A chain of prosthetics clinics wants its own above-knee leg for people with a bone-anchored implant. They lease the legs out, keep them running and do every repair in their own workshops, so worn parts have to be replaceable there. They'll take 1,500 a year, starting with the left leg in shoe size 40. Wearers weigh up to 150 kg, walk at changing speeds, take stairs step over step and kneel, so the knee must bend 135 degrees. It has to sense what the wearer is doing and set its own resistance. If the power or electronics fail, it must become hard to bend, never loose.

The leg should weigh no more than 3,080 g with the shoe. For short wearers the knee axis can't sit more than 530 mm above the floor, and the shin has to go under trousers: 100 mm wide and 120 mm deep at most. One charge lasts five days, and charging happens overnight without opening anything. It gets rained on and dropped in puddles: IP67, -5 to 45 °C. No finger may get caught at the front of the knee.

The implant ends in a 16 mm stem, 26 mm long, with a slot in its end and a cross groove. The bone feels everything, so soften each step, and let the wearer turn at least 15 degrees either way on a planted foot. In a fall the leg must give way before 70 N·m of twist reaches the implant, and the wearer must still be able to walk home. The clinics align legs with standard four-screw pyramids, cut standard 34 mm tube to length, and swap upper connections on an M36 x 1.5 thread. Keep all three.

**Design reasoning**

## What a 150 kg wearer does to the leg

I take a step's peak as 1.2 body weights: 1.2 × 150 × 9.81 = 1,766 N. On the ball of the foot, 123 mm ahead of the shin's axis, it bends the ankle with 217 N·m. On stairs I assume that the force passes 100 mm behind the knee, so the knee must resist 177 N·m. A brisk swing turns it at about 400°/s.

Five days at an average of 45 mW take 5.4 Wh. That budget settles what may resist at the knee.

## Choices weighed

| Choice | Option | Result |
|---|---|---|
| Knee resistance | Motor and gear | At 20 J a step and 2,000 steps a day it takes 11 Wh a day. Lost |
| | Rotary vane damper | 220 N·m at 160 bar needs 13.8 cm³/rad: a vane from 12 to 25 mm radius, 57 mm wide, with long straight edges to seal. Lost |
| | Linear hydraulic damper | Round seals, and power only for the valves. Chosen |
| Shin | Carbon shell | Lighter, but bosses, stop bridge and tube clamp must be bonded in |
| | Cast aluminium frame | All of these in one piece. Chosen; it costs mass |
| Foot spring | 7075 leaf | The steel leaf's 790 MPa is beyond its yield; to last at about 160 MPa it must be over twice as thick, and then gives only about 3 mm |
| | Hardened steel leaf | Chosen; heavier than carbon |
| Twist release | Shear pins alone | After a fall the leg spins freely |
| | Friction alone | 60 N·m needs twice the clamping force, 40 kN |
| | Friction and pins | The friction remains after the pins shear. Chosen |

## A damper that follows the knee

The damper pushes on a pin 28 mm from the knee axis and rocks on a pivot 170 mm below it. A 25 mm bore at 160 bar gives 7.85 kN. The lever is 23.2 mm with the knee straight, 27.9 mm at 40° and 14.5 mm at 90°, so the knee holds 182, 219 and 114 N·m. Up to 70° it holds at least 178 N·m, barely more than the required 177. A 20 mm bore would give only 116 N·m when straight.

The lever falls to zero at 116°, so the folded leg lies free. The price is that the damper supports nobody there.

The stroke is 42 mm. At 400°/s and the longest lever the piston moves 5.8 l/min; the check valves take 8. The entering rod displaces 3.3 cm³, which a spring-loaded accumulator takes up. Its 7 to 12 bar also push the rod out with 55 to 95 N, which helps the knee to straighten.

At the relief setting the damper alone puts about 3.9 kN on each needle bearing. The 12 mm axle, bored 8 mm, then sees 3.9 kN × 6.3 mm / 136 mm³ = 180 MPa. Each 10 mm damper pin takes the same force.

## Two throttles, one for each direction

Flexion and extension each have a rotary valve. Opposed ports balance the oil pressure, which leaves mainly seal drag: at an assumed 0.3 N/mm, about 0.01 N·m. The gearmotor gives 0.04 N·m rated and 0.08 N·m peak. It turns the full 110° in 0.09 s. A capacitor on the servo board turns the valves to high resistance if the supply fails; that takes about 0.3 J a valve.

## Sparing the implant

An M12 screw clamps the connector between two lined washers with 20 kN. At a friction value of 0.055 they hold 20 kN × (15 + 12.5 mm) × 0.055 = 30 N·m. Two 2 mm brass pins on a 21 mm radius add about 30. At about 60 N·m the leg slips but stays on; it is turned back and walked on.

At the ankle a rubber cell of 290 N/mm, preloaded by 0.6 mm, gives 5.5 mm in a full step. The shaft has 8 mm of travel and turns 20° each way. It slides in two bushes 57 mm apart, so forefoot bending puts 217 / 0.057 = 3.8 kN on each. The titanium shaft, bored 14 mm, is weakest at its step to 20 mm: 217 N·m × 41/57 / 597 mm³ = 261 MPa, under a third of the roughly 830 MPa at which grade 5 yields. Fatigue at that step, with the hard coat, still has to be worked out.

## Pieces and how they are made

| Pieces | Material | Process, and what it asks |
|---|---|---|
| Shin frame | A356 | Investment casting on a core; seats milled afterwards |
| Connector hub | Titanium grade 2 | Turned, milled |
| Connector base, inserts, gland, piston, tube | 7075-T6 | Turned, anodised |
| Knee head, cylinder, rod eye, shock housing | 7075-T6 | Milled; straight tool access |
| Receivers, pyramid, shock shaft | Titanium grade 5 | Turned, milled; the shaft hard-coated where it slides |
| Valve sleeves and cores | 420 | Turned, hardened, ground |
| Knee axle | 100Cr6 | Turned, hardened, ground, chromed |
| Knee guard | 301 spring steel | Laser-cut, curled |
| Main blade | 42CrMo4, 46 HRC | Milled to a taper, hardened |
| Sole blade | 7075-T6 | Laser-cut, bent |
| Electronics case; servo case | PC-ABS; PBT-GF30 | Injection moulded, with draft |
| Knee, axle and pivot caps, panels, stops, foot shell | TPU | Injection moulded |
| Shock cell, heel wedges | CR, NR | Rubber moulded |

Bearings, bushes, seals, check and relief valves, gearmotors, gauges, battery and charging coil are bought.

## Leads past moving joints

The servo lead flexes beside the damper between two clips, and its plug lies inside the frame, ahead of the rear opening. Battery and servo leads carry two wires a pole, because both motors together peak at 1.6 A. The tube's gauge lead is plugged outside, then folded into the tube.

## Building and repairing it

Bearings and inserts go into the frame first, then the electronics, the damper on its two screwed pins, the knee head and axle, and the covers. Tube, foot and connector follow at the clinic.

A workshop exchanges the charging pad by two screws. The damper comes out as a unit, and then the flexion stop by two screws, but only after the knee head. Its axle leaves through the right bearing's glued rubber cover, which must then be renewed. The battery sits in front of the damper, so changing it means taking out the knee head and damper. It is bedded in silicone that peels off, so the case can stay in use, but this remains a poor service job. The frame needs a hatch in its front wall, through which the case comes out alone.

The extension bumper sits in the same silicone and peels out once the knee head is off. The shock cell is bonded to its shaft and housing, so the three come as one spare. It is unbolted from the main blade after the foot shell and the sole blade with its wedges.

## Check against the brief

- **1,500 a year:** the processes suit it; not costed.
- **150 kg, stairs:** to be tested, once the bore has grown. The calculated resistance is enough to 70° by only 1%, on an assumed lever, and falls to 114 N·m at 90°; the new damper needs a margin at every angle at which stairs load the knee. Nobody wears the titanium pieces before they have passed strength and fatigue tests for 150 kg.
- **135° of bend:** met in neutral alignment, where the head meets its stop at 135°. With the thigh side aligned 7° back, only about 1 mm is estimated between connector and damper; whether tolerances leave it free must be worked out.
- **Adaptive resistance; hard to bend after a fault:** to be tested; missed near 116°, where the damper has no lever whatever the valves do, and if the servo board fails with the valves open. The flexion valve needs a return spring that shuts it and can turn its gearmotor back. Holding the valve open then takes current in every swing, and whether the motor's 0.04 N·m is enough for spring and drag must be tested. The upper damper pin must sit higher, to bring the dead point past 135°. Still 28 mm from the knee axis, it leaves the straight knee at most 17.6 mm × 7.85 kN = 138 N·m, so the bore must grow; head, bearings and the clearance at full bend have to be worked out anew.
- **3,080 g with shoe:** missed. I estimate 3.46 kg; the metal frame and blade are the main cause. Receivers, pyramid and shock shaft are titanium, because in steel their 82 cm³ would weigh 0.28 kg more. Frame and main blade must become carbon; whether that saves the other 0.38 kg and what the bigger cell, the bigger damper and the connector add has to be worked out.
- **Knee axis at 530 mm or less:** met, 480 mm with the 55 mm tube.
- **Shin 100 × 120 mm:** met, 85 × about 106 mm.
- **Five days:** missed in the cold and with age. 5.55 Wh / 45 mW = 123 h leaves nothing for cold or an ageing battery. It needs a bigger cell in a deeper case, sized by test and with the valve's holding current counted in, which adds mass.
- **Overnight charging, closed:** met by calculation, through an inductive pad. At 5 V and 0.3 A a charge takes 3.7 h before losses.
- **IP67, -5 to 45 °C:** to be tested, including the oil's thickness when cold.
- **Fingers:** to be tested with a probe. A curled guard follows the knee head behind the cap's opening.
- **Softer steps:** to be tested. The calculated 5.5 mm leaves out friction in the ankle's bushes, which grows with forefoot bending.
- **15° of turn:** met, 20° each way.
- **Twist under 70 N·m:** to be tested. The 60 N·m rests on an assumed friction value.
- **Walking home after a slip:** to be tested, on the friction's 30 N·m.
- **Stem, pyramid, 34 mm tube, M36 x 1.5, size 40 shoe:** met, with a stem bore 16 mm wide and 26 mm deep. The widths and places of the stem's slot and groove are assumed; the buyer has yet to give them.
- **Workshop repair:** met for pad, damper, flexion stop and extension bumper, and for the shock cell as one spare with shaft and housing; poor for the battery, which only comes out after knee head and damper. Not shown for knee bearings, bushes and the damper's seals: pullers and vacuum filling for the workshops have to be worked out.

The connector does not release in bending, so a fall that bends the leg still loads the implant. It must give way in bending too, above a step's load and below the implant maker's limit; that adds height. Whether a 150 kg wearer leaves a gap between the two must be checked with that maker. Its upper washer also starts to unload at one edge from about 20 kN × 6.3 mm = 127 N·m, which a 150 kg wearer's step exceeds. The washer must become wider, with clamping force and pins set anew to slip below 70 N·m.

Open points, not yet in the model that follows:

- The valve spring, the higher damper pin with a bigger cylinder bore, a connector that has a wider washer and yields in bending, and the buyer's sizes for the stem's slot and groove hold up its release.
- The bigger cell can come during trials. So can the carbon main blade and the carbon frame with its hatch, but nobody wears them before they have passed strength and fatigue tests for 150 kg.

design.py (build123d, millimetres) builds the pieces and their assembly, and ends with product, the parts list, where each made piece names the folder of its shop programs. Its other words: bodies: what moves as one, the first standing still; joins: how the copies of a body hold; joints: a tree, each at 0 in the pose drawn; holds_by: the pair that keeps a setting, or hand, or load; stops: copies that meet at the end of a range; loops: pins that close a linkage; springs: their two ends; order: each copy with the way it comes from, and how far; show: about six seconds of the product at work; stands: false if it is held, hung or bolted down; mounted: what a wall, door or bench holds; carries: the load of its use; yearly: how many are made in a year; spec: the ratings, loads, sizes and flows of such a product; turn: leaves its place by turning; drives: what moves each axis; harnesses: wires and cables with their ends, holds and runs, cut to length; tolerances: datums, sizes and fits that matter, by piece. Part 1 of 3:

FILE: design.py
"""Left above-knee prosthesis: implant connector, microprocessor-controlled hydraulic knee, sensor tube and shock foot."""
import math
from bisect import bisect
from functools import cache
from itertools import accumulate

from build123d import *


# ---------------------------------------------------------------- skeleton
KNEE_Z = 480                    # knee axis over the floor, in the shoe
FLEXION = 135
# Upper damper pivot, from the knee axis and above level. The damper holds 175 N m or more up to 70 degrees, 150 at 80 and 115 at 90;
# it is shortest at 116, so the folded leg lies free
CRANK, CRANK_ANGLE = 28, 28
PIVOT_Y, PIVOT_Z = 5, -170      # lower damper pivot, from the knee axis
TOE_OUT = 5
SHOCK_TRAVEL, SHOCK_TWIST = 8, 20
VALVE_TURN = 110                # open to shut
BODY_KG, STEP_LOAD = 150, 1.2   # a step's peak in body weights
OIL_BAR = 160                   # the relief valves' setting


def sin(degrees):
    return math.sin(math.radians(degrees))


def cos(degrees):
    return math.cos(math.radians(degrees))


def tan(degrees):
    return math.tan(math.radians(degrees))


PIN_Y, PIN_Z = CRANK * cos(CRANK_ANGLE), CRANK * sin(CRANK_ANGLE)
DAMPER_LENGTH = math.hypot(PIN_Y - PIVOT_Y, PIN_Z - PIVOT_Z)
DAMPER_LEAN = math.degrees(math.atan2(PIN_Y - PIVOT_Y, PIN_Z - PIVOT_Z))
STROKE = DAMPER_LENGTH - (math.hypot(PIVOT_Y, PIVOT_Z) - CRANK)

# ---------------------------------------------------------------- shin skin (origin on the knee axis)
FRAME_BOTTOM, CROWN_Z, CROWN_R = -277, 9, 15
# z, front, back, half width, fullness, wall at front and back, wall at the sides
SHIN = [(FRAME_BOTTOM, -21.5, 21.5, 21.5, 2, 2, 2), (-275.5, -23, 23, 23, 2, 2, 2), (-272.5, -24, 24, 24, 2, 2, 2),
        (-267, -24.5, 25, 24.5, 2, 2, 2), (-257, -25.5, 27, 26, 2, 2, 2), (-240, -27, 31, 28, 2.1, 2, 2),
        (-210, -31, 38.5, 31.5, 2.2, 2, 2), (-180, -36, 46.5, 35.5, 2.3, 2, 2.2), (-150, -40, 54, 39.5, 2.4, 2, 3.4),
        (-122, -43, 59, 42, 2.4, 2.2, 3.6), (-95, -45, 60, 42.5, 2.5, 2.4, 5), (-68, -45.5, 53, 41.5, 2.6, 3, 5.6),
        (-44, -44.5, 44, 39.5, 2.7, 4.8, 5.8), (-22, -42.5, 39, 39, 2.8, 5, 5.8), (-4, -40, 37, 39, 3, 5, 5.8),
        (CROWN_Z, -38, 36, 39, 3, 5, 5.8)]
PANEL_SKIN, PANEL_SEAT = 0.6, 1.7       # side panels' outside and inside under the front facet
CAP_SKIN, CAP_SEAT = (0.2, 1.7), (2.8, 3.5)     # knee cap's outside and inside under the facet: front, sides
# Seams in side view (y, z)
FACET_EDGE = [(-60, -19), (-37, -20), (-29, -28), (-20, -52), (-12, -82), (-2, -110), (14, -126), (34, -116), (47, -85)]
PANEL_EDGE = [(-28, 7), (-19, -10), (-11, -32), (-1, -57), (14, -80), (40, -89)]
REAR_EDGE, REAR_EDGE_R = [(4, 30), (20.5, 10), (20.5, -56), (41, -92), (70, -99)], 36
FRAME_TOP = [(-60, 9), (-18, 9), (-9, 15.5), (40, 15.5)]     # under the knee cap
TONGUE = [(25, 12), (25, -6), (23.5, -22), (17.5, -38), (0, -46)]    # half of the U in front view (x, z)

# ---------------------------------------------------------------- foot skin (origin on the floor under the shin)
# forward, inner side, outer side, bottom, top, fullness above and below
SHELL = [(-58, -9, 9, 22, 98, (4, 3)), (-55, -16, 16, 17, 108, (4, 3)), (-48, -24, 24, 12, 118, (4, 4)), (-35, -30, 30, 8, 126, (4, 4)),
         (-12, -33, 33, 6, 130, (4, 4)), (15, -34, 34, 4, 122, (3.6, 4)), (42, -35, 36, 3, 100, (3, 4)), (70, -37, 39, 2, 80, (2.5, 4)),
         (98, -39, 42, 2, 64, (2.5, 4)), (124, -41, 43, 3, 53, (2.6, 4)), (146, -41, 38, 5, 45, (2.8, 4)), (163, -39, 29, 7, 39, (2.8, 4)),
         (175, -35, 17, 10, 35, (2.6, 3)), (182, -30, 5, 14, 32, (2.4, 3)), (185, -24, -5, 19, 30, (2.2, 2.2))]
SHELL_MID, SHELL_RIM, SHELL_WALL = 26, 90, 2.4
TOE_CREASES = [(-16, -146), (-1, -146), (13, -142), (26, -134)]      # where each begins
UPPER = [(-63, -10, 10, 20, 90, (4, 3)), (-60, -19, 19, 15, 102, (4, 3)), (-52, -28, 28, 10, 114, (4, 4)), (-37, -35, 35, 6, 126, (4, 4)),
         (-12, -38, 38, 4, 134, (4, 4)), (15, -39, 39, 2, 133, (3.4, 4)), (42, -40, 41, 1, 120, (2.7, 4)), (70, -42, 44, 0, 99, (2.3, 4)),
         (98, -44, 47, 0, 77, (2.3, 4)), (124, -46, 47, 0, 61, (2.4, 4)), (148, -47, 42, 2, 51, (2.6, 4)), (167, -46, 32, 4, 44, (2.7, 4)),
         (180, -42, 19, 7, 39, (2.6, 3)), (187, -35, 6, 11, 35, (2.4, 3)), (190, -27, -5, 16, 32, (2.2, 2.2))]
SHOE_MOUTH = [(-66, 115), (-62, 95), (-50, 74), (-26, 50), (-5, 56), (25, 66), (50, 76), (75, 80)]      # (y, z)
SHOE_PLAN = [(0, 72), (28, 62), (44, 28), (45, -10), (45, -50), (50, -92), (52, -128), (43, -168), (18, -190), (-18, -198),
             (-44, -184), (-52, -150), (-49, -100), (-45, -50), (-45, -10), (-44, 28), (-28, 62)]
SHOE_WALL = [(0, 6), (5, 2.5), (13, -0.5), (24, 1), (52, 6)]      # height, and how far the sole's side lies in there
SHOE_WELT = [(-205, 31), (-192, 31), (-190, 28), (-187, 22.5), (-150, 20), (-110, 22), (-66, 27.5), (-35, 35), (0, 46), (40, 44), (80, 42)]
SHOE_ROCKER = [(-205, 11), (-178, 3), (-145, -0.5)]
TREAD_FIRST, TREAD_PITCH, TREAD_COUNT, TREAD_D = -150, 22, 10, 7
# the folds of the bunched sock: z, front, back, half width
SOCK = [(SHELL_RIM, -36, 46, 32), (91.5, -38, 48, 34), (94, -39, 49, 35), (96.5, -38, 48, 34), (98, -36.5, 46.5, 33), (100, -39, 46.5, 34),
        (103, -39.5, 45.5, 34.5), (105, -36, 43, 33.5), (107, -36.5, 42.5, 35), (110, -36, 41, 34.5), (112, -38.5, 40.5, 36), (116, -40, 39, 36.5),
        (119.5, -39, 36, 35.5), (122, -35, 32, 32.5), (123, -30, 28, 28)]


def steps(z, *lengths, edge=0.3, bore=False):
    """The outer line (or the bore) of a turned piece, from z upward through (diameter, up to z, chamfer if not edge).
    Ends and shoulders are chamfered, grooves are not."""
    out, way = [], -1 if bore else 1
    size = [-math.inf, *(way * n[0] for n in lengths), -math.inf]
    groove = lambda k: 0 < k <= len(lengths) and size[k - 1] > size[k] < size[k + 1]
    for k, (d, top, *own) in enumerate(lengths, 1):
        c = own[0] if own else edge
        low, high = (c and size[k] - size[j] > 2 * c and not groove(j) for j in (k - 1, k + 1))
        out += [(d - way * 2 * c, z), (d, z + c)] if low else [(d, z)]
        out += [(d, top - c), (d - way * 2 * c, top)] if high else [(d, top)]
        z = top
    return out


def male(d, pitch, z0, z1):
    return {"male": True, "d": d, "pitch": pitch, "from": [0, 0, z0], "to": [0, 0, z1]}


def female(d, pitch, start, way, depth):
    return {"male": False, "d": d, "pitch": pitch, "from": list(Vector(start)), "to": list(Vector(start) + Vector(way) * depth)}


UP, DOWN, SIDES = (0, 0, 1), (0, 0, -1), (1, -1)
RUN, PRESS, BOND = 0.03, 0.045, 0.06    # on a diameter: running play, interference, glue gap
TAP_RUN = 2                             # pitches drilled past a thread
DRAFT, DRILL_POINT = 1, tan(20)
STANDING = (Align.CENTER, Align.CENTER, Align.MIN)

# ---------------------------------------------------------------- standard four-screw pyramid joint (z = 0 at the dome's base)
DOME_R, DOME_D, DOME_RIM = 26, 42, 1.5
PYRAMID_TOP, PYRAMID_FLATS, PYRAMID_CORNERS, UNDERCUT = 19.5, 17.5, 21, 14
DOME_CENTRE = -math.sqrt(DOME_R ** 2 - (DOME_D / 2) ** 2)


def on_dome(d):
    return DOME_CENTRE + math.sqrt(DOME_R ** 2 - (d / 2) ** 2)


ROOT_Z, ROOT_R = on_dome(PYRAMID_CORNERS), 3        # each face runs into the dome with a radius
ROOT_HALF = PYRAMID_FLATS / 2 - (PYRAMID_TOP - ROOT_Z) * tan(UNDERCUT)


def dome_line(z):
    """The turned line of rim, dome and pyramid, with the dome's base at z."""
    return [(DOME_D, z - DOME_RIM), (DOME_D, z), (PYRAMID_CORNERS, z + ROOT_Z, z + DOME_CENTRE),
            (PYRAMID_CORNERS, z + PYRAMID_TOP - 1), (PYRAMID_CORNERS - 2, z + PYRAMID_TOP)]


# The knee's pyramid is keyed in the head by a square, and drawn down on its rim by four screws
SQUARE, SQUARE_CORNERS, SQUARE_Z, HOLLOW_D, HOLLOW_Z = 32, 37, -5.5, 20, 1.5
PYRAMID_SCREWS, PYRAMID_SCREW_SEAT = [(s * 9, t * 11.4) for s in SIDES for t in SIDES], 7
PYRAMID = ([(SQUARE_CORNERS - 1, SQUARE_Z), (SQUARE_CORNERS, SQUARE_Z + 0.5), (SQUARE_CORNERS, -DOME_RIM), *dome_line(0)],
           [(HOLLOW_D, SQUARE_Z), (HOLLOW_D, HOLLOW_Z), (0, HOLLOW_Z), (0, PYRAMID_TOP)])
GRIP_Z = 15                         # where the four screws bear
GRIP_R = PYRAMID_FLATS / 2 - (PYRAMID_TOP - GRIP_Z) * tan(UNDERCUT)
GRIPS = [Plane((GRIP_R * cos(a), GRIP_R * sin(a), GRIP_Z), z_dir=(cos(a) * cos(UNDERCUT), sin(a) * cos(UNDERCUT), -sin(UNDERCUT)))
         for a in range(0, 360, 90)]
GRIP_HOLES = [female(8, 1.25, p.origin + p.z_dir * 15.5, -p.z_dir, 13.5) for p in GRIPS]
SEAT = [(33, on_dome(33)), (29, on_dome(29), DOME_CENTRE), (29, 21.5)]
KNEE_DOME_Z, FOOT_DOME_Z = 22, 169
TOP_SHOULDER, TOP_THREAD = 19, male(36, 1.5, 30, 22)        # the standard M36 x 1.5 threaded connector
TOP_RECEIVER = ([(37, SEAT[0][1]), (42, 10), (42, TOP_SHOULDER), (33.6, TOP_SHOULDER), (33.6, 22), (36, 22), (36, 29), (34, 30)],
                [*SEAT[:2], (29, 27), (30, 28), (30, 30)])
TUBE_D, TUBE_WALL, TUBE_LENGTH = 34, 2.35, 55               # standard heavy-duty pylon tube, cut to its shortest
TUBE_BORE, LOW_SHOULDER, SPIGOT_TOP, SPIGOT_BORE = TUBE_D - 2 * TUBE_WALL, 27, 57, 21
SPIGOT_D, SPIGOT_ROOT = TUBE_BORE - BOND, 1.5               # a step stresses its root to 120 MPa; the glue fills the gap there
LOW_RECEIVER = ([(37, SEAT[0][1]), (40, 8), (43, 17), (43, 20), (40.5, 21.5), (40.5, 23.5), (36.5, LOW_SHOULDER), (SPIGOT_D + 2 * SPIGOT_ROOT, LOW_SHOULDER),
                 (SPIGOT_D, LOW_SHOULDER + SPIGOT_ROOT, LOW_SHOULDER + SPIGOT_ROOT, SPIGOT_D + 2 * SPIGOT_ROOT),
                 (SPIGOT_D, SPIGOT_TOP - 1), (SPIGOT_D - 0.6, SPIGOT_TOP)],
                [*SEAT, (SPIGOT_BORE, 23), (SPIGOT_BORE, 33), (27, 43), (27, SPIGOT_TOP)])
TUBE_Z = FOOT_DOME_Z + LOW_SHOULDER
TUBE = (steps(0, (TUBE_D, TUBE_LENGTH)), steps(0, (TUBE_BORE, TUBE_LENGTH), edge=1, bore=True))
COLLAR_HEIGHT = KNEE_Z + FRAME_BOTTOM - TUBE_Z
COLLAR = (steps(0, (37, COLLAR_HEIGHT), edge=0.5), [(TUBE_D, 0), (TUBE_D, COLLAR_HEIGHT)])
GAUGE_Z, GAUGE_HEIGHT, FOIL, GAUGE_PAD_Y = -4, 10, 0.4, 8.2         # in the receiver's spigot, below the clamp's grip

# ---------------------------------------------------------------- implant connector
BASE_D, BASE_RING, BASE_HEIGHT, SLIT, JAW_ROOT = 60, 14, 20, 1.5, -8
# A solid M12 screw and a conical spring washer clamp hub and base between two lined washers with 20 kN, so that bending up to 260 N m
# adds little to the screw's load. Their friction, 30 N m, carries the twist of walking, and holds the leg after an overload
SWIVEL_D, LINING, UPPER_LINING, LOWER_LINING = 18, 1.5, (22, 38), (18, 32)
DISC_BORE, DISC_D, DISC_T, DISC_HEIGHT = 13, 29, 3, 3.4       # DIN 6796 for M12, as fitted; it is 3.95 high when free
BASE_ROOF, BASE_RIM, FLANGE_D = BASE_RING + 0.5, BASE_HEIGHT + LINING - 0.1, 46
SCREW_SEAT, PILOT_END = BASE_ROOF - LINING - DISC_HEIGHT, BASE_ROOF - BASE_HEIGHT - 1
CONNECTOR_BASE = ([(BASE_D - 1, 0), (BASE_D, 0.5), (BASE_D, BASE_ROOF), (FLANGE_D, BASE_RIM)],
                  steps(0, (36, 11.5, 0), (37, BASE_ROOF), (SWIVEL_D, BASE_HEIGHT), (UPPER_LINING[1] + 0.2, BASE_RIM, 0), bore=True))
HUB_TOP, HUB_FLANGE, HUB_D, HUB_SLIT, HUB_JAW_Z, STEM_D, STEM_FLOOR = 33, 6, 34, 2.5, 19, 16, 7
CONNECTOR_HUB = (steps(PILOT_END, (SWIVEL_D - 0.05, LINING), (FLANGE_D, HUB_FLANGE), (HUB_D, HUB_TOP, 1)),
                 steps(PILOT_END, (12, STEM_FLOOR, 0), (STEM_D, HUB_TOP, 0.5), bore=True))
BASE_PINCH, HUB_PINCH = (8, -23.5, 6), (7.5, -10, 26)       # under the heads of the pinch screws; the hub's crosses a groove of the stem
BASE_NOTCHES = BASE_PINCH, (-11, *BASE_PINCH[1:])           # round the pinch screw's head and its tip
STEM_KEY_D, STEM_KEY_LENGTH, STEM_KEY_Z = 5, 12, 11.5       # enters the slot in the stem's end
# Two brass pins set the toe-out. They add 30 N m, so the leg slips at about 60, and can be turned back and walked on
SHEAR_R, SHEAR_D, SHEAR_SEAT, SHEAR_PLAY, PUNCH_D = 21, 2, 3, 0.4, 1.7
M5_HEAD, M5_HOLE, M5_SINK, M6_HEAD, M6_HOLE, M8_HEAD, M8_HOLE = 9, 5.5, 11.2, 10.5, 6.4, 14.5, 9

# ---------------------------------------------------------------- knee joint
HEAD_HALF, HEAD_TOP = 21, KNEE_DOME_Z - DOME_RIM
NOSE_R, HUB_R, LUG_R, THROAT_R = 30, 12, 8, 6.5
POCKET, POCKET_R, POCKET_Z = SQUARE + 0.06, 6.5, KNEE_DOME_Z + SQUARE_Z - 0.3
EYE_WIDTH, EYE_PLAY, FORK_FLOOR = 13, 0.2, 14
AXLE_D, AXLE_BORE, AXLE_HALF, AXLE_FLAT, AXLE_FLAT_WIDTH = 12, 8, 31.5, 5.4, 8
LOCK_ANGLE, LOCK_SEAT = 155, 15     # the axle's set screw comes in through the nose
LOCK = Vector(0, cos(LOCK_ANGLE), sin(LOCK_ANGLE))
AXLE_GROUND = AXLE_D - 0.04         # before its hard chrome
AXLE = (steps(-AXLE_HALF, (AXLE_GROUND, AXLE_HALF), edge=0.5), steps(-AXLE_HALF, (AXLE_BORE, AXLE_HALF), bore=True))
MAGNET_D, MAGNET_H, CUP_RIM = 6, 3, 0.5
MAGNET_CUP = (steps(-5, (AXLE_BORE - BOND, 0), (11, CUP_RIM, 0)), steps(-5, (3, CUP_RIM - MAGNET_H, 0), (MAGNET_D + 0.05, CUP_RIM), bore=True))
PIN_D, CLIP_X = 8, HEAD_HALF + 0.1
UPPER_PIN = steps(-23, (PIN_D - RUN, -CLIP_X - 0.8), (6, -CLIP_X), (PIN_D - RUN, CLIP_X), (6, CLIP_X + 0.8), (PIN_D - RUN, 23))
THRUST, NEEDLE_D, NEEDLE_WIDTH = 1, 16, 10
INSERT_X, EAR_X, INSERT_END, INSERT_D, EAR_BOSS_R, EAR_RELIEF = HEAD_HALF + THRUST + 0.1, 25, 34.2, 20, 16.5, 6.5
EAR_FOOT = -EAR_BOSS_R - 0.3
WEB_X, WEB_BACK, WEB_BOTTOM = 29.5, -8, -18                  # ties each ear to the front wall
WASHER_D, KNEE_SEAL, KNEE_SEAL_X, COVER_T = 20, 2, INSERT_X + 0.65, 1       # an O-ring round each thrust washer seals on the head's side
BEARING_INSERT = (steps(INSERT_X, (WASHER_D, KNEE_SEAL_X, 0), (25, EAR_X), (INSERT_D + PRESS, INSERT_END)),
                  steps(INSERT_X, (NEEDLE_D - PRESS, INSERT_END), bore=True))
AXLE_CAP_D, AXLE_CAP_X, AXLE_CAP_TOP, CAP_WALL = 28, 31.5, 38.2, 1.3
BEAD, CAP_GROOVE, CAP_GROOVE_DEPTH = 0.35, 1.5, 0.55        # the axle caps snap into grooves of the frame
LEAD_SLOT, LEAD_SLOT_END, LEAD_SLOT_X = 10, -33, 30         # way of the angle board's tail, under the knee cap
CAP_GAP, CAP_LIP_Y, CAP_RIM = 45, -26, 1.8                  # the knee cap's opening for the head
PEG_Z, PEG_D, PEG_ROOT, PEG_BARB, PEG_TIP = -38, 4, -42, -38.8, -36.5       # holds the tongue's tip down
# A curled strip on the head's nose shuts the cap's opening at every angle. It runs between the frame's shelf and front wall
GUARD_WIDTH, GUARD_T, GUARD_FROM, GUARD_ARC, GUARD_SCREW_X, GUARD_SCREW_ANGLE, M3_HOLE = 40, 0.8, 148, 132, 9, 158, 3.4
GUARD_WAY = Vector(0, cos(GUARD_SCREW_ANGLE), sin(GUARD_SCREW_ANGLE))
GUARD_SCREWS = [GUARD_WAY * NOSE_R + (s * GUARD_SCREW_X, 0, 0) for s in SIDES]
GUARD_EDGE = Plane(Rot(GUARD_FROM + 90, 0, 0) * Pos(0, 0, -NOSE_R - GUARD_T))
SHELF_TOP, SHELF_R, SHELF_HALF = -1.5, NOSE_R - 0.8, HEAD_HALF + 1          # the shelf bridges the frame, and its top is machined
SHELF_RAMP = 3, 15                                           # leads the guard's free end past the shelf
BUMPER_LENGTH, BUMPER_WIDTH, BUMPER_T, BUMPER_R, BUMPER_Y = 39, 9, 5, 3.2, -24      # it lies in a pocket under the head's nose
FLANK_ANGLE = CRANK_ANGLE - math.degrees(math.acos((HUB_R - LUG_R) / CRANK))       # of the normal to the head's flank
STOP_T, STOP_LEVER, STOP_HEIGHT, STOP_HALF, STOP_WEB, STOP_SCREW_X = 3.5, 14.5, 18, 20, 2, 3.2
# The shelf's back lies parallel to the flank of the fully flexed head
STOP_SEAT = Plane(Rot(FLANK_ANGLE - FLEXION + 90, 0, 0) * Pos(0, STOP_LEVER, -HUB_R - STOP_T))

# ---------------------------------------------------------------- damper (origin on the lower pivot, z along the rod)
BORE_D, ROD_D, STORE_D = 25, 10, 22
BLOCK_HALF, BLOCK_FRONT, BLOCK_BOTTOM, BLOCK_TOP, BARREL_TOP = 22, -16.5, -16, 43, 103
STEP_Y, STEP_Z = 15, 7.5                                    # the block is cut back under the valves
VALVE_X, VALVE_Y, VALVE_ROOM = 13, 21, 8.5
VALVE_R = math.hypot(VALVE_X, VALVE_Y)
VALVE_ANGLE = math.degrees(math.atan2(VALVE_Y, VALVE_X))
BARREL_R, BLOCK_BACK, RIB_BACK = VALVE_R - VALVE_ROOM, VALVE_Y + BLOCK_HALF - VALVE_X, 28
STORE_ROOF, BORE_FLOOR, RETURN_Z, PORT_Z, TOP_PORT_Z = 22, 30, 19.5, 32.5, 86
GALLERY_D, PLUG_D, BIG_PLUG_D, BIG_PLUG_LENGTH, LEAD_IN = 3.5, 4, 9, 10, 0.5
CHECK_D, CHECK_THROAT, CHECK_LENGTH, CHECK_TOP = 8, 7.5, 7, 29
CHECKS = [(-4.5, 0), (0, VALVE_Y)]
OVERLOAD_X, OVERLOAD_D, OVERLOAD_THROAT = 6.5, 5.5, 5               # the relief valve, from under the piston to the accumulator
MOMENT_Z, MOMENT_WIDTH, MOMENT_X = 16.5, 12, BLOCK_HALF - 2         # the gauge's groove necks the load path just above a pivot bush
# Oil ways: mouth, direction, depth; an expander plug shuts each mouth
GALLERIES = [((-BLOCK_HALF, VALVE_Y, PORT_Z), (1, 0, 0), BLOCK_HALF),                       # rod side to the extension valve
             (((VALVE_R + BLOCK_HALF - VALVE_X) * cos(VALVE_ANGLE), (VALVE_R + BLOCK_HALF - VALVE_X) * sin(VALVE_ANGLE), PORT_Z),
              (-cos(VALVE_ANGLE), -sin(VALVE_ANGLE), 0), 23),                               # piston side to the flexion valve
             ((-BLOCK_HALF, VALVE_Y, RETURN_Z), (1, 0, 0), BLOCK_HALF + VALVE_X),           # return under both valves
             ((0, BLOCK_BACK, RETURN_Z), (0, -1, 0), 21),                                   # return to the accumulator
             ((0, RIB_BACK, TOP_PORT_Z), (0, -1, 0), 17)]                                   # rib to the rod side
# The way down the rib ends in the fill screw. The damper is filled under vacuum, rod out and valves open, while a setting rod in the tapped
# hole of the accumulator's piston holds it as drawn. It is shut without pressure; only then do spring and cap go in and charge it
FILL_Z, FILL_STEP_Y, FILL_RING = BARREL_TOP - 6, 16, 1
FILL_PORT = 0, VALVE_Y, FILL_Z
MOUTH_D, MOUTH_Z = BORE_D + 2 * LEAD_IN, 84                 # the bore is wider down to under its port, so that no seal touches that edge
GLAND_Z, GLAND_TOP, GLAND_RING_Z, ROD_SEAL_Z, WIPER_Z, SPANNER_R, ROD_BUSH_D = 87, 105.5, 89.5, 95, 102.5, 11, 16
# The rod seal's groove is open downward; the bush shuts it
GLAND = (steps(GLAND_Z, (MOUTH_D - 0.05, GLAND_RING_Z - 1), (23.6, GLAND_RING_Z + 1), (MOUTH_D - 0.05, 95), (28, 101, 0.7), (26.4, BARREL_TOP), (31, GLAND_TOP)),
         steps(GLAND_Z, (ROD_BUSH_D, ROD_SEAL_Z), (15, ROD_SEAL_Z + 4), (10.3, WIPER_Z, 0), (16, GLAND_TOP), bore=True))
EYE_R, EYE_NECK, EYE_LENGTH, BUSH_D = 7.5, 13, 22, 10
ROD_LENGTH, PISTON_HEIGHT = 78, 11
ROD_Z = DAMPER_LENGTH - EYE_LENGTH - ROD_LENGTH
PISTON_ROD = [(6.6, -11), (8, -10.3), (8, -2), (6.5, -2), (6.5, 0), (9.4, 0), (ROD_D - RUN, 1.1),       # a 15 degree lead-in for the gland
              *steps(0, (ROD_D - RUN, ROD_LENGTH, 0), (6.5, ROD_LENGTH + 2), (8, ROD_LENGTH + 10, 0.7))[1:]]
ROD_FLATS, ROD_FLATS_Z, ROD_FLATS_WIDTH = 8, ROD_LENGTH - 5, 6      # for a spanner; they never reach the wiper
PISTON_SEAL_Z, GUIDE_RING_Z, PISTON_SPANNER_R, SPANNER_HOLE = -4.2, -9.7, 7.5, 2.5
BYPASS_Y, BYPASS_D, BYPASS_THROAT = 7.2, 4, 3.5             # the rod side's relief valve, in the piston
PISTON = (steps(-PISTON_HEIGHT, (23.7, GUIDE_RING_Z), (22, GUIDE_RING_Z + 4.2), (24.7, PISTON_SEAL_Z), (20.1, PISTON_SEAL_Z + 2.2), (24.7, 0)),
          [(8, -PISTON_HEIGHT), (8, 0)])
# The accumulator's spring is the extension assist too: 7 to 12 bar push the rod out with 55 to 95 N, 1.3 to 2.1 N m at the knee
STORE_Z, STORE_RING_Z, STORE_TRAVEL, STORE_CROWN, SPRING_Z, SPRING_LENGTH = 6, 14.5, 11.5, 20, -40, 52   # travel: 8.7 for the rod, 2.8 for hot oil
SPRING_D, SPRING_WIRE, SPRING_COILS, SPRING_FREE, SPRING_ROOM = 19, 3, 9, 64, 19.5
STORE_PISTON = (steps(STORE_Z, (STORE_D - 0.08, STORE_RING_Z - 1.35), (18.7, STORE_RING_Z + 1.35), (STORE_D - 0.08, 17.2), (18, STORE_CROWN)),
                [(SPRING_ROOM, STORE_Z), (SPRING_ROOM, SPRING_Z + SPRING_LENGTH), (0, SPRING_Z + SPRING_LENGTH), (0, STORE_CROWN)])
CUP_Z, CUP_FLANGE_Z, STORE_VENT_D = SPRING_Z - 3, BLOCK_BOTTOM - 1.5, 14
STORE_CAP = (steps(CUP_Z, (22, CUP_FLANGE_Z, 1), (27, BLOCK_BOTTOM), (22.4, BLOCK_BOTTOM + 1.5), (24, -10, 0.7), (21.8, STORE_Z - STORE_TRAVEL)),
             steps(CUP_Z, (5, SPRING_Z, 0), (SPRING_ROOM, STORE_Z - STORE_TRAVEL), bore=True))
SLEEVE_D, CORE_D, SLEEVE_Z, PORT_D, CORE_RING_Z = 9, 5, 24, 2.5, 39.5
SEAT_FLOOR, DRAIN_D = 22.3, 5
# An O-ring in each sleeve's head seals in the servo case's bore, and keeps magnet, coupler and motor dry
SLEEVE_FLANGE, CASE_RING, CASE_RING_GROOVE, SLEEVE_TOP = BLOCK_TOP + 0.8, (7, 1.5), 1.9, BLOCK_TOP + 3.3
VALVE_SLEEVE = (steps(SLEEVE_Z, (SLEEVE_D + 0.03, PORT_Z - 2), (7, PORT_Z + 2), (SLEEVE_D + 0.03, BLOCK_TOP), (11, SLEEVE_FLANGE, 0),
                      (CASE_RING[0], SLEEVE_FLANGE + CASE_RING_GROOVE), (8.9, SLEEVE_TOP, 0.2)),
                steps(SLEEVE_Z, (CORE_D, SLEEVE_TOP), bore=True))
# The ports damp the swing, and have passed each other at 60 degrees; from there to 102 two tapering grooves meter the stance
FEATHER_WIDTH, FEATHER_OFFSET, FEATHER_END = 0.4, 0.75, 72
TANG, RING_MAGNET_Z, TANG_Z, CORE_TOP, CORE_BORE = 1.5, 46.5, 49.7, 52, 3.2
CORE_GROUND, RELIEF_Z, RELIEF = CORE_D - 0.02, 36.2, 0.8    # a groove and a hole drain what leaks, and keep the pressure off the O-ring
VALVE_CORE = (steps(22.4, (6.5, SLEEVE_Z - 0.05), (CORE_GROUND, RELIEF_Z - RELIEF / 2), (4.5, RELIEF_Z + RELIEF / 2), (CORE_GROUND, CORE_RING_Z - 0.75),
                    (3.3, CORE_RING_Z + 0.75), (CORE_GROUND, RING_MAGNET_Z, 0), (4 - BOND, CORE_TOP)),
              [(CORE_BORE, 22.4), (CORE_BORE, 36.7), (0, 37.7), (0, CORE_TOP)])
COUPLER_Z, COUPLER_TOP, COUPLER_D, COUPLER_SLOT, SLOT_WIDTH = TANG_Z + 0.2, 55.4, 6, 2.2, TANG + 0.05
MOTOR_Z, MOTOR_D, MOTOR_LENGTH, SHAFT_D, SHAFT_LENGTH = 57, 10, 31, 2.5, 3.7
COUPLER = steps(COUPLER_Z, (COUPLER_D, COUPLER_TOP))
SERVO_DECK, TOWER_TOP, SERVO_TOP, SERVO_BACK, SERVO_WALL = BLOCK_TOP + 2, 69, 97, 37.3, 1.2
SERVO_ROOF_R = 1.5 * SERVO_WALL                             # outside; that leaves half a wall inside
SERVO_SCREWS = [(s * 18.3, 8.5) for s in SIDES]
CLIP_STAND = 2.4                                            # the servo lead flexes between a clip on the block and one on the frame
WALL_CLIP = Plane((-32.8, 10, -78), x_dir=(0, -1, 0), z_dir=UP)       # just inside the rim of the rear opening
SERVO_BOARD, SERVO_TONGUE, SERVO_BOARD_Y, BOARD_T = (35, 34), (17, 16), 30.5, 1
SERVO_LEAD_X, SERVO_LEAD_Y, SERVO_LEAD_D, SERVO_SOCKET_Y = 5, 33.2, 3, -8
PIVOT_X, PIVOT_SEAT, PIVOT_RIM_D, PIVOT_BOSS_D = BLOCK_HALF + 1.1, 34.4, 22, 30
PIVOT_MOUTH_BREAK = 0.4                                     # a hand meets the edge round each pivot cap
SKIRT_X, SKIRT_D, SKIRT_HEIGHT = 31, 72, 8.5                # spreads the pivot's moment into the wall
PIVOT_RIB, PIVOT_RIB_PITCH, PIVOT_RIB_RISE = 4, 14, 62      # two ribs run from each boss down to the clamp, and up the wall
PIVOT_D, PIVOT_BUSH_D, PIVOT_BUSH, PIVOT_HOLE = 10, 12, 6.5, 7.2    # the last two: depths in the block
# Each pin's journal runs on, unnotched, into its insert; the threaded head only holds it against the shoulder
PIVOT_SHOULDER, PIVOT_THREAD, PIVOT_HEAD, KEY, KEY_DEPTH = 29, 31, PIVOT_SEAT + 1, 5, 3
PIVOT_INSERT = (steps(PIVOT_X, (INSERT_D + PRESS, PIVOT_SEAT), (PIVOT_RIM_D - 0.2, PIVOT_HEAD, 0)),
                steps(PIVOT_X, (PIVOT_D, PIVOT_SHOULDER), (14.4, PIVOT_THREAD), (14, PIVOT_HEAD, 0), bore=True))
PIVOT_PIN = (steps(15.5, (PIVOT_D - RUN, PIVOT_SHOULDER, 0.5), (14, PIVOT_HEAD, 0.7)),
             [(0, 15.5), (0, PIVOT_HEAD - 5.5), (KEY, PIVOT_HEAD - 4), (KEY, PIVOT_HEAD)])
PIVOT_CAP_D, PIVOT_CAP_TOP = 17.5, 37.8

# ---------------------------------------------------------------- electronics, charger and tube clamp
CASE_TILT = 5
CASE = Plane((0, -33.7, -126), x_dir=(-1, 0, 0), z_dir=(0, cos(CASE_TILT), sin(CASE_TILT)))
CASE_WIDTH, CASE_LENGTH, CASE_DEPTH, CASE_WALL, CASE_R, CASE_EAR, CASE_EAR_T = 38, 98, 13.2, 1.2, 4, 54, 2
CASE_EARS = [(0, CASE_EAR), (6, -CASE_EAR)]
CELL, CELL_PAD = (34, 60, 6), 0.5
MAIN_BOARD, MAIN_BOARD_Z, POST_X, POST_Y = (34, 74), 8.2, 13.5, 33.5
SOCKET_X = {"battery": -3.5, "angle": -11.9, "vibrator": 4, "servo": 11.2, "tube": 0.8, "charger": -7.5}       # along the main board's ends
NOTCHES = [(SOCKET_X["angle"], 1), *((SOCKET_X[n], -1) for n in ("servo", "tube", "charger"))]
NOTCH_WIDTH, NOTCH_DEPTH, VIBRATOR_AT = 3.6, 4.6, (11, 42.5)
BEEPER_AT, VENT_D, MEMBRANE_D, MEMBRANE_T = (10, 18), 4, 9, 0.3
ANGLE_BOARD_D, ANGLE_TAIL, ANGLE_TAIL_END, ANGLE_BOARD_T = 21, 9, -25, 0.8
PAD_TILT = 14.5
PAD = Plane((0, 47.2, -180), x_dir=(-1, 0, 0), z_dir=(0, cos(PAD_TILT), -sin(PAD_TILT)))
PAD_R, PAD_TIP_R, PAD_SCREW, PAD_WINDOW, PAD_HEIGHT, PAD_WALL, PAD_SEAT, GASKET_T = 21, 6, 23.5, 28, 5, 1.5, 2.5, 0.5
COIL_D, COIL_T, PAD_DISH, PAD_DIMPLE = 32, 3, 0.3, 5
# The frame's slit foot is the clamp for the standard 34 mm tube; two A4-80 screws at 7 N m draw it shut
CLAMP_LENGTH, CLAMP_RUN_OUT, CLAMP_SLIT = 42, 14, 2.5
CLAMP_LUG_HALF, CLAMP_LUG_BACK, CLAMP_LUG_TOP, CLAMP_SEAT, CLAMP_SCREW_Y, CLAMP_SCREW_Z = 12, 28.5, 24, 9, 22.5, (6.5, 17.5)
CLAMP_SCREWS = [(CLAMP_SEAT, CLAMP_SCREW_Y, FRAME_BOTTOM + z) for z in CLAMP_SCREW_Z]
SLIT_FORK, SLIT_ARM, SLIT_EYE = (0, FRAME_BOTTOM + 27.5), 5, 7      # the slit forks, and ends in two round eyes (x, z)
SLIT_EYES = [(s * 6.5, FRAME_BOTTOM + 32) for s in SIDES]

# ---------------------------------------------------------------- shock unit and blades (z from the floor)
BALL_Z, BALL_D, BALL_HEIGHT, RING_D, RING_HEIGHT, NECK_D = 138, 59, 37, 47, 8, 43
BALL_END_D = math.sqrt(BALL_D ** 2 - BALL_HEIGHT ** 2)
BALL_LOW, BALL_HIGH = BALL_Z - BALL_HEIGHT / 2, BALL_Z + BALL_HEIGHT / 2
CELL_LOW, CELL_HIGH = BALL_LOW - RING_HEIGHT, BALL_HIGH + RING_HEIGHT
CELL_FREE = CELL_HIGH + 0.6     # the top plate preloads the cell
SHOCK_CELL = ([(NECK_D, CELL_LOW), (NECK_D, BALL_LOW), (BALL_END_D, BALL_LOW), (BALL_END_D, BALL_HIGH, BALL_Z), (NECK_D, BALL_HIGH), (NECK_D, CELL_FREE)],
              [(31, CELL_LOW), (31, CELL_FREE)])
CELL_RING = (steps(0, (RING_D, RING_HEIGHT)), steps(0, (NECK_D - 0.4, RING_HEIGHT), bore=True))      # squeezes the cell's neck
# The shaft is one piece with its pyramid, and runs in two lined bushes 57 apart
GUIDE_D, BUFFER_BORE, BUFFER_T = 30, 25, 2
GUIDE_TOP = BALL_HIGH - SHOCK_TRAVEL - BUFFER_T
SHAFT_LOW, SHAFT_STEP, SHAFT_RAMP, SHAFT_ROOT, PLATE_BORE = 73, 122, 4, 3, 38
SHAFT_BORES = (WIDE_BORE, WIDE_BORE_TOP), (DEEP_BORE, DEEP_BORE_TOP) = (14, 142), (12, 170)
SHOCK_BUSH, UPPER_BUSH, LOWER_BUSH = 15, (22, 25), (20, 23)
UPPER_BUSH_Z, LOWER_BUSH_Z = GUIDE_TOP - SHOCK_BUSH - 1, SHAFT_LOW + 0.5
UPPER_JOURNAL, LOWER_JOURNAL = UPPER_BUSH[0] - RUN, LOWER_BUSH[0] - RUN
ROOT_D = UPPER_JOURNAL + 2 * SHAFT_ROOT
SHOCK_SHAFT = ([(LOWER_JOURNAL - 1, SHAFT_LOW), (LOWER_JOURNAL, SHAFT_LOW + 1), (LOWER_JOURNAL, SHAFT_STEP), (UPPER_JOURNAL, SHAFT_STEP + SHAFT_RAMP),
                (UPPER_JOURNAL, BALL_HIGH - SHAFT_ROOT), (ROOT_D, BALL_HIGH, BALL_HIGH - SHAFT_ROOT, ROOT_D), (SQUARE_CORNERS, BALL_HIGH),
                (SQUARE_CORNERS, CELL_HIGH), (PLATE_BORE + PRESS, CELL_HIGH + 0.5), (PLATE_BORE + PRESS, FOOT_DOME_Z - DOME_RIM), *dome_line(FOOT_DOME_Z)],
               [(WIDE_BORE, SHAFT_LOW), (WIDE_BORE, WIDE_BORE_TOP), (DEEP_BORE, WIDE_BORE_TOP + (WIDE_BORE - DEEP_BORE) / 2 * DRILL_POINT),
                (DEEP_BORE, DEEP_BORE_TOP), (0, DEEP_BORE_TOP + DEEP_BORE / 2 * DRILL_POINT), (0, FOOT_DOME_Z + PYRAMID_TOP)])
TOP_PLATE = (steps(CELL_HIGH, (48.5, FOOT_DOME_Z, 1)), steps(CELL_HIGH, (PLATE_BORE, FOOT_DOME_Z - DOME_RIM), (DOME_D + 0.6, FOOT_DOME_Z), edge=0, bore=True))
# The cell carries the twist, 1 N m a degree. A pin through the shaft, with a soft buffer on each end, ends rebound and twist in two
# windows of the housing; the buffers' tapered ends lie flat on their sides
TWIST_Z, TWIST_D, TWIST_END = 103.5, 6, 19.5
TWIST_PIN = steps(-TWIST_END, (TWIST_D + 0.02, TWIST_END), edge=0.5)
TWIST_BUFFER_D, TWIST_ROOT, TWIST_TAPER = 11, LOWER_BUSH[0] / 2, 15.5
TWIST_BUFFER = ([(TWIST_BUFFER_D, TWIST_ROOT), (TWIST_BUFFER_D, TWIST_TAPER), (TWIST_BUFFER_D - 2 * (TWIST_END - TWIST_TAPER) * tan(SHOCK_TWIST), TWIST_END)],
                [(TWIST_D - 0.2, z) for z in (TWIST_ROOT, TWIST_END)])
WINDOW = TWIST_BUFFER_D * cos(SHOCK_TWIST) + 2 * TWIST_TAPER * sin(SHOCK_TWIST), TWIST_BUFFER_D + SHOCK_TRAVEL + 1
HOUSING_D, TAIL_HALF, TAIL_BACK, TAIL_TOP = 42, 17, 31, 85.5
# The bore is blind: with the bonded cell and the dust sleeve it keeps the greased shaft dry
HOUSING_BORES = [(UPPER_BUSH[1], UPPER_BUSH_Z), (LOWER_BUSH[1] + 1, LOWER_BUSH_Z + SHOCK_BUSH + 0.5), (LOWER_BUSH[1], LOWER_BUSH_Z),
                 (21, SHAFT_LOW - SHOCK_TRAVEL - 1)]
BOOT_D = 45
DUST_SLEEVE = (steps(TAIL_TOP, (BOOT_D, CELL_LOW), edge=0.5), [(HOUSING_D - 1, z) for z in (TAIL_TOP, CELL_LOW)])
SOLE_Z, SOLE_T, SOLE_BREAK, HEEL_RISE, SOLE_BEND_R = 20, 4, -85, 4, 200
SOLE_HALF, SOLE_TOE, SOLE_HEEL, HEEL_HALF, HEEL_R, SOLE_SPLIT, SOLE_SPLIT_END = 31, 74, 130, 22, 14, 5, -40
SOLE_BEND_Y, SOLE_TOP = SOLE_BREAK - SOLE_BEND_R * tan(HEEL_RISE / 2), SOLE_Z + SOLE_T
# The main blade is a leaf spring that tapers with its bending moment: a step on the ball of the foot bends it 12 mm, at 790 MPa, and stores 11 J
SEAT_Z, SEAT_SLOPE, SEAT_FRONT, BLADE_TAIL = 60, 11, -14, 38        # its flat top under the housing, measured along the slope
HOUSING_FOOT = Plane((0, 0, SEAT_Z), x_dir=(1, 0, 0), z_dir=(0, -sin(SEAT_SLOPE), cos(SEAT_SLOPE)))
BLADE_TOE, BLADE_TIP, BLADE_T, BLADE_ROOT, BLADE_FLAT = -146, 2, 3, 5.5, (-130, -104)       # the flat takes the sole's nuts
BLADE_BREAK, BLADE_BEND_R = -103, 70
BLADE_HALF, BLADE_CORNER, BLADE_SPLIT, BLADE_SPLIT_END = 26, 14, 6, -112
SOLE_BOLT_X, SOLE_BOLT_Y, ANKLE_BOLT_X, ANKLE_BOLT_AT, ANKLE_GRIP = 14, -123, 10.5, 23, 5
WEDGE_FRONT, WEDGE_WIDTH, WEDGE_POCKET = 4, 20, 5
# In the shell the sole blade lies in a recess, with its toe under two fins and its heel under a lip
CURB, SHELL_PLAY, HEEL_LIP_Y, FIN_X, FIN_Y, FIN_T = 3.5, 0.2, 44, 8, -163, 3


def past_bend(thickness, radius, angle):
    """The underside of a leaf behind its bend; the bend starts at the origin."""
    r = radius + thickness
    return Plane((0, r * sin(angle), r * (1 - cos(angle))), x_dir=(1, 0, 0), z_dir=(0, -sin(angle), cos(angle)))


THREADS = {
    "Connector hub": [female(12, 1.75, (0, 0, PILOT_END), UP, STEM_FLOOR - PILOT_END), female(6, 1, (-HUB_SLIT / 2, *HUB_PINCH[1:]), (-1, 0, 0), 15)],
    "Connector base": [female(36, 1.5, (0, 0, 0), UP, 11.5), female(5, 0.8, (-HUB_SLIT / 2, *BASE_PINCH[1:]), (-1, 0, 0), 12)],
    "Top receiver": [TOP_THREAD, *GRIP_HOLES],
    "Lower receiver": GRIP_HOLES,
    "Pyramid": [female(5, 0.8, (x, y, SQUARE_Z), UP, 7.7) for x, y in PYRAMID_SCREWS],
    "Knee head": [female(5, 0.8, LOCK * LOCK_SEAT, -LOCK, 11.5), *(female(3, 0.5, place, -GUARD_WAY, 8) for place in GUARD_SCREWS)],
    "Shin frame": [*(female(3, 0.5, STOP_SEAT.from_local_coords((s * STOP_SCREW_X, 0)), -STOP_SEAT.z_dir, 7) for s in SIDES),
                   *(female(3, 0.5, CASE.from_local_coords((x, y, CASE_DEPTH - CASE_EAR_T)), -CASE.z_dir, 7) for x, y in CASE_EARS),
                   *(female(3, 0.5, PAD.from_local_coords((0, s * PAD_SCREW, 0)), -PAD.z_dir, 6) for s in SIDES),
                   *(female(5, 0.8, (-CLAMP_SLIT / 2, y, z), (-1, 0, 0), 17) for _, y, z in CLAMP_SCREWS)],
    "Pivot insert": [female(14, 1, (0, 0, PIVOT_HEAD), DOWN, PIVOT_HEAD - PIVOT_THREAD)],
    "Pivot pin": [male(14, 1, PIVOT_SHOULDER, PIVOT_HEAD)],
    "Cylinder": [female(28, 1, (0, 0, BARREL_TOP), DOWN, 9), female(24, 1, (0, 0, BLOCK_BOTTOM), UP, 7), female(5, 0.8, FILL_PORT, DOWN, 8.2),
                 *(female(2.5, 0.45, (x, y, BLOCK_TOP), DOWN, 5) for x, y in SERVO_SCREWS)],
    "Gland": [male(28, 1, 95, 101)],
    "Accumulator cap": [male(24, 1, -10, BLOCK_BOTTOM + 1.5)],
    "Accumulator piston": [female(4, 0.7, (0, 0, SPRING_Z + SPRING_LENGTH), UP, 4.5)],
    "Piston": [female(8, 1, (0, 0, 0), DOWN, PISTON_HEIGHT)],
    "Piston rod": [male(8, 1, -11, -2), male(8, 1, ROD_LENGTH + 10, ROD_LENGTH + 2)],
    "Rod eye": [female(8, 1, (0, 0, -EYE_LENGTH), UP, 11.5)],
    "Shock housing": [female(8, 1.25, HOUSING_FOOT.from_local_coords((s * ANKLE_BOLT_X, ANKLE_BOLT_AT)), HOUSING_FOOT.z_dir, 17) for s in SIDES],
}


# ================================================================ shapes that several pieces share
ALONG_SHIN = Plane((0, 0, 0), x_dir=(0, 0, 1), z_dir=(-1, 0, 0))
ALONG_FOOT = Plane((0, 0, 0), x_dir=(0, -1, 0), z_dir=(0, 0, 1))


def oval(x, y0, y1, z0, z1, fullness, mid):
    """A section across X, widest at height mid. Fullness 2 is an ellipse, 4 nearly square; a pair gives above and below."""
    y, half, edges = (y0 + y1) / 2, (y1 - y0) / 2, []
    for high, power in zip((z1 - mid, z0 - mid), fullness if isinstance(fullness, tuple) else (fullness, fullness)):
        fine = [Vector(x, y + half * math.copysign(abs(cos(k / 2)) ** (2 / power), cos(k / 2)),
                       mid + high * (sin(k / 2) ** (2 / power) if 0 < k < 360 else 0)) for k in range(361)]
        run = [0, *accumulate((b - a).length for a, b in zip(fine, fine[1:]))]
        spots = [(bisect(run, s := run[-1] * k / 10) - 1, s) for k in range(1, 10)]
        points = [fine[0], *(fine[i] + (fine[i + 1] - fine[i]) * ((s - run[i]) / (run[i + 1] - run[i])) for i, s in spots), fine[-1]]
        ways = [Vector(0, 0, math.copysign(run[-1] / 10, way * high)) for way in (1, -1)]
        edges.append(Edge.make_spline(points, ways, parameters=list(range(11)), scale=False))
    return Wire(edges)


def polygon(points, plane=Plane.XY):
    return Face(Wire.make_polygon([plane.from_local_coords(p) for p in points]))


def curved(curve, corners, plane):
    """A face bounded by a smooth curve and by straight lines through the corners."""
    curve, corners = ([plane.from_local_coords(p) for p in points] for points in (curve, [curve[-1], *corners, curve[0]]))
    return Face(Wire([Edge.make_spline(curve), *(Edge.make_line(a, b) for a, b in zip(corners, corners[1:]))]))


def across(corners, curve=None, width=140):
    """A side view (y, z) drawn out to both sides."""
    plane = Plane.YZ.offset(-width / 2)
    return Solid.extrude(curved(curve, corners, plane) if curve else polygon(corners, plane), (width, 0, 0))

def half_section(outside, inside=()):
    """The sketch of a turned piece from its outer and inner lines (diameter, z), both listed upward.
    A third number makes the way up to that point an arc about this height: on the axis, or on the diameter that a fourth gives."""
    inside, edges = inside or [(0, outside[0][1]), (0, outside[-1][1])], []
    at = lambda p: Vector(p[0] / 2, 0, p[1])
    for line in (outside, inside):
        for a, b in zip(line, line[1:]):
            if len(b) > 2:
                centre = Vector(sum(b[3:]) / 2, 0, b[2])
                edges.append(Edge.make_three_point_arc(at(a), centre + (at(a) + at(b) - centre * 2).normalized() * (at(a) - centre).length, at(b)))
            else:
                edges.append(Edge.make_line(at(a), at(b)))
    return Face(Wire(edges + [Edge.make_line(at(outside[k]), at(inside[k])) for k in (0, -1)]))


def rod(d, start, way, length):
    return Solid.make_cylinder(d / 2, length, Plane(start, z_dir=way))


def tapped(hole):
    """A tapped hole with the drilled depth under its thread."""
    start, way = Vector(hole["from"]), Vector(hole["to"]) - Vector(hole["from"])
    return rod(hole["d"], start, way, way.length) + rod(hole["d"] - hole["pitch"], start, way, way.length + TAP_RUN * hole["pitch"])


@cache
def shin_skin(front=None, side=None):
    """The shin's body, this far under the front facet; without sizes, the room inside the frame."""
    rows = [(z, y0 + f, y1 - f, half - s, n) for z, y0, y1, half, n, *walls in SHIN for f, s in [walls if front is None else (front, side)]]
    z, y0, y1, half, n = rows[-1]
    r = CROWN_R - (SHIN[-1][3] - half)
    rows += [(z + r * sin(a), y0 + (d := r * (1 - cos(a))), y1 - d, half - d, n) for a in (30, 55, 75, 88)]
    return Solid.make_loft([ALONG_SHIN * oval(z, y0, y1, -half, half, n, 0) for z, y0, y1, half, n in rows])


def tongue_zone():
    return Solid.extrude(curved([*TONGUE, *((-x, z) for x, z in TONGUE[-2::-1])], [], Plane.XZ.offset(15)), (0, -60, 0))


def ear_zone():
    top = PANEL_EDGE[0][1]
    return across([(80, PANEL_EDGE[-1][1]), (80, 40), (-80, 40), (-80, top)], PANEL_EDGE)


def panel_zone():
    return across([(FACET_EDGE[-1][0], 40), (FACET_EDGE[0][0], 40)], FACET_EDGE)


def rear_opening():
    with BuildPart() as opening:
        with BuildSketch(Plane.YZ):
            with BuildLine():
                FilletPolyline(*REAR_EDGE, radius=REAR_EDGE_R)
                Polyline(REAR_EDGE[-1], (90, REAR_EDGE[-1][1]), (90, REAR_EDGE[0][1]), REAR_EDGE[0])
            make_face()
        extrude(amount=70, both=True)
    return opening.part


def foot_skin(rows, wall=0.0):
    """A foot-shaped body through rows, or the room that lies a wall's thickness inside it."""
    sections = []
    for k, (x, *sizes, n) in enumerate(rows):
        before, after = rows[max(k - 1, 0)], rows[min(k + 1, len(rows) - 1)]
        slopes = [(b - a) / (after[0] - before[0]) for a, b in zip(before[1:5], after[1:5])]
        spread = (slopes[1] - slopes[0]) / 2
        shift = wall * spread / math.hypot(1, spread)
        sizes = [v + s * shift + way * wall * math.hypot(1, s) for v, s, way in zip(sizes, slopes, (1, -1, 1, -1))]
        sections.append(ALONG_FOOT * oval(x + shift, *sizes, n, SHELL_MID))
    return Solid.make_loft(sections)


def over_sole(drop, top):
    """All that lies between the sole blade's underside, lowered by drop, and the height top."""
    z = SOLE_Z - drop
    return across([(-220, z), (SOLE_BREAK, z), (90, z + (90 - SOLE_BREAK) * tan(HEEL_RISE)), (90, top), (-220, top)])


def turned(outside, inside=()):
    with BuildPart() as piece:
        revolve(half_section(outside, inside), Axis.Z)
    return piece.part


def pinch_hole(seat, thread, head, hole):
    """Counterbore, clearance hole and thread of a screw across a slit."""
    return [rod(head, seat, (1, 0, 0), 30), rod(hole, seat, (-1, 0, 0), seat[0]), tapped(thread)]


def drive_square():
    """Keys the knee's pyramid to its head, and the elastomer cell to the shaft above and the housing below."""
    with BuildSketch() as square:
        Circle(SQUARE_CORNERS / 2)
        Rectangle(SQUARE, SQUARE, mode=Mode.INTERSECT)
    return square.face()


def pyramid_cuts(dome_z, square_low, square_high):
    """What is milled off the four sides of a turned blank: the standard prosthetic pyramid's undercut faces, and the flats of its square."""
    with BuildSketch() as side:
        Polygon((ROOT_HALF, ROOT_Z), (DOME_R, ROOT_Z), (DOME_R, PYRAMID_TOP), (PYRAMID_FLATS / 2, PYRAMID_TOP), align=None)
        fillet(side.vertices().sort_by(Axis.X)[0], ROOT_R)
    flank = Solid.extrude(Pos(-DOME_R, 0, dome_z) * (Plane.YZ * side.face()), (2 * DOME_R, 0, 0))
    flat = across([(SQUARE / 2, square_low), (DOME_R, square_low), (DOME_R, square_high), (SQUARE / 2, square_high)])
    return [Rot(0, 0, a) * cut for a in range(0, 360, 90) for cut in (flank, flat)]


# ================================================================ thigh side
def make_connector_hub():
    with BuildPart() as hub:
        revolve(half_section(*CONNECTOR_HUB), Axis.Z)
        with Locations((0, 0, HUB_JAW_Z)):
            Box(HUB_SLIT, HUB_D, HUB_TOP, align=(Align.CENTER, Align.MAX, Align.MIN), mode=Mode.SUBTRACT)
            Box(2 * HUB_D, HUB_D, SLIT, align=(Align.CENTER, Align.MAX, Align.MAX), mode=Mode.SUBTRACT)       # frees the jaws
        add(pinch_hole(HUB_PINCH, THREADS["Connector hub"][1], M6_HEAD, M6_HOLE), mode=Mode.SUBTRACT)
        add(rod(STEM_KEY_D, (0, 0, STEM_KEY_Z), (0, 1, 0), HUB_D / 2 + 1), mode=Mode.SUBTRACT)
        with Locations(Pos(0, 0, LINING) * Rot(180, 0, 0)), GridLocations(2 * SHEAR_R, 0, 2, 1):
            CounterBoreHole(PUNCH_D / 2, SHEAR_D / 2, SHEAR_SEAT + SHEAR_PLAY)
    return hub.part


def make_connector_base():
    with BuildPart() as base:
        revolve(half_section(*CONNECTOR_BASE), Axis.Z)
        with BuildSketch(Plane.XZ):
            SlotCenterToCenter(2 * (BASE_RING - SLIT), HUB_SLIT, rotation=90)
        extrude(amount=BASE_D, mode=Mode.SUBTRACT)
        with Locations((0, JAW_ROOT, BASE_RING)):
            Box(BASE_D, BASE_D, SLIT, align=(Align.CENTER, Align.MAX, Align.MAX), mode=Mode.SUBTRACT)      # frees the jaws
        add(pinch_hole(BASE_PINCH, THREADS["Connector base"][1], M5_HEAD, M5_HOLE), mode=Mode.SUBTRACT)
        for s, (x, y, z) in zip(SIDES, BASE_NOTCHES):
            with BuildSketch(Plane.YZ.offset(x)):
                SlotCenterPoint((-BASE_D / 2, z), (y, z), M5_HEAD)
            extrude(amount=s * BASE_D / 2, mode=Mode.SUBTRACT)
        with Locations((0, 0, BASE_RIM)), GridLocations(2 * SHEAR_R, 0, 2, 1):
            CounterBoreHole(PUNCH_D / 2, SHEAR_D / 2, SHEAR_SEAT)       # a sheared pin is punched out from below
    return base.part


def receiver(outside, inside):
    """Mates with the standard prosthetic pyramid; it leaves 7 degrees of alignment each way, locked by its four screws."""
    with BuildPart() as piece:
        revolve(half_section(outside, inside), Axis.Z)
        add([tapped(hole) for hole in GRIP_HOLES], mode=Mode.SUBTRACT)
    return piece.part


def make_top_receiver():
    return receiver(*TOP_RECEIVER)


def make_lower_receiver():
    return receiver(*LOW_RECEIVER)


def make_pyramid():
    with BuildPart() as pyramid:
        revolve(half_section(*PYRAMID), Axis.Z)
        for cut in pyramid_cuts(0, SQUARE_Z, -DOME_RIM):
            add(cut, mode=Mode.SUBTRACT)
        add([tapped(hole) for hole in THREADS["Pyramid"]], mode=Mode.SUBTRACT)
    return pyramid.part


def head_outline():
    """The knee head from the side: flat top, nose, throat, hub, flank and the damper's lug."""
    throat = Vector(-math.sqrt((HUB_R + THROAT_R) ** 2 - THROAT_R ** 2), -THROAT_R)
    lug, flank = Vector(PIN_Y, PIN_Z), Vector(cos(FLANK_ANGLE), sin(FLANK_ANGLE))
    nose = (-math.sqrt(NOSE_R ** 2 - HEAD_TOP ** 2), HEAD_TOP)
    shoulder = Vector(PIN_Y - math.sqrt(LUG_R ** 2 - (HEAD_TOP - PIN_Z) ** 2), HEAD_TOP)
    with BuildSketch() as outline:
        with BuildLine():
            RadiusArc(nose, (-NOSE_R, 0), -NOSE_R)
            Line((-NOSE_R, 0), (throat.X, 0))
            RadiusArc((throat.X, 0), throat.normalized() * HUB_R, THROAT_R)
            RadiusArc(throat.normalized() * HUB_R, flank * HUB_R, -HUB_R)
            Line(flank * HUB_R, lug + flank * LUG_R)
            RadiusArc(lug + flank * LUG_R, shoulder, -LUG_R)
            Line(shoulder, nose)
        make_face()
        fillet(outline.vertices().sort_by_distance(shoulder)[0], THROAT_R)
    return outline.face()
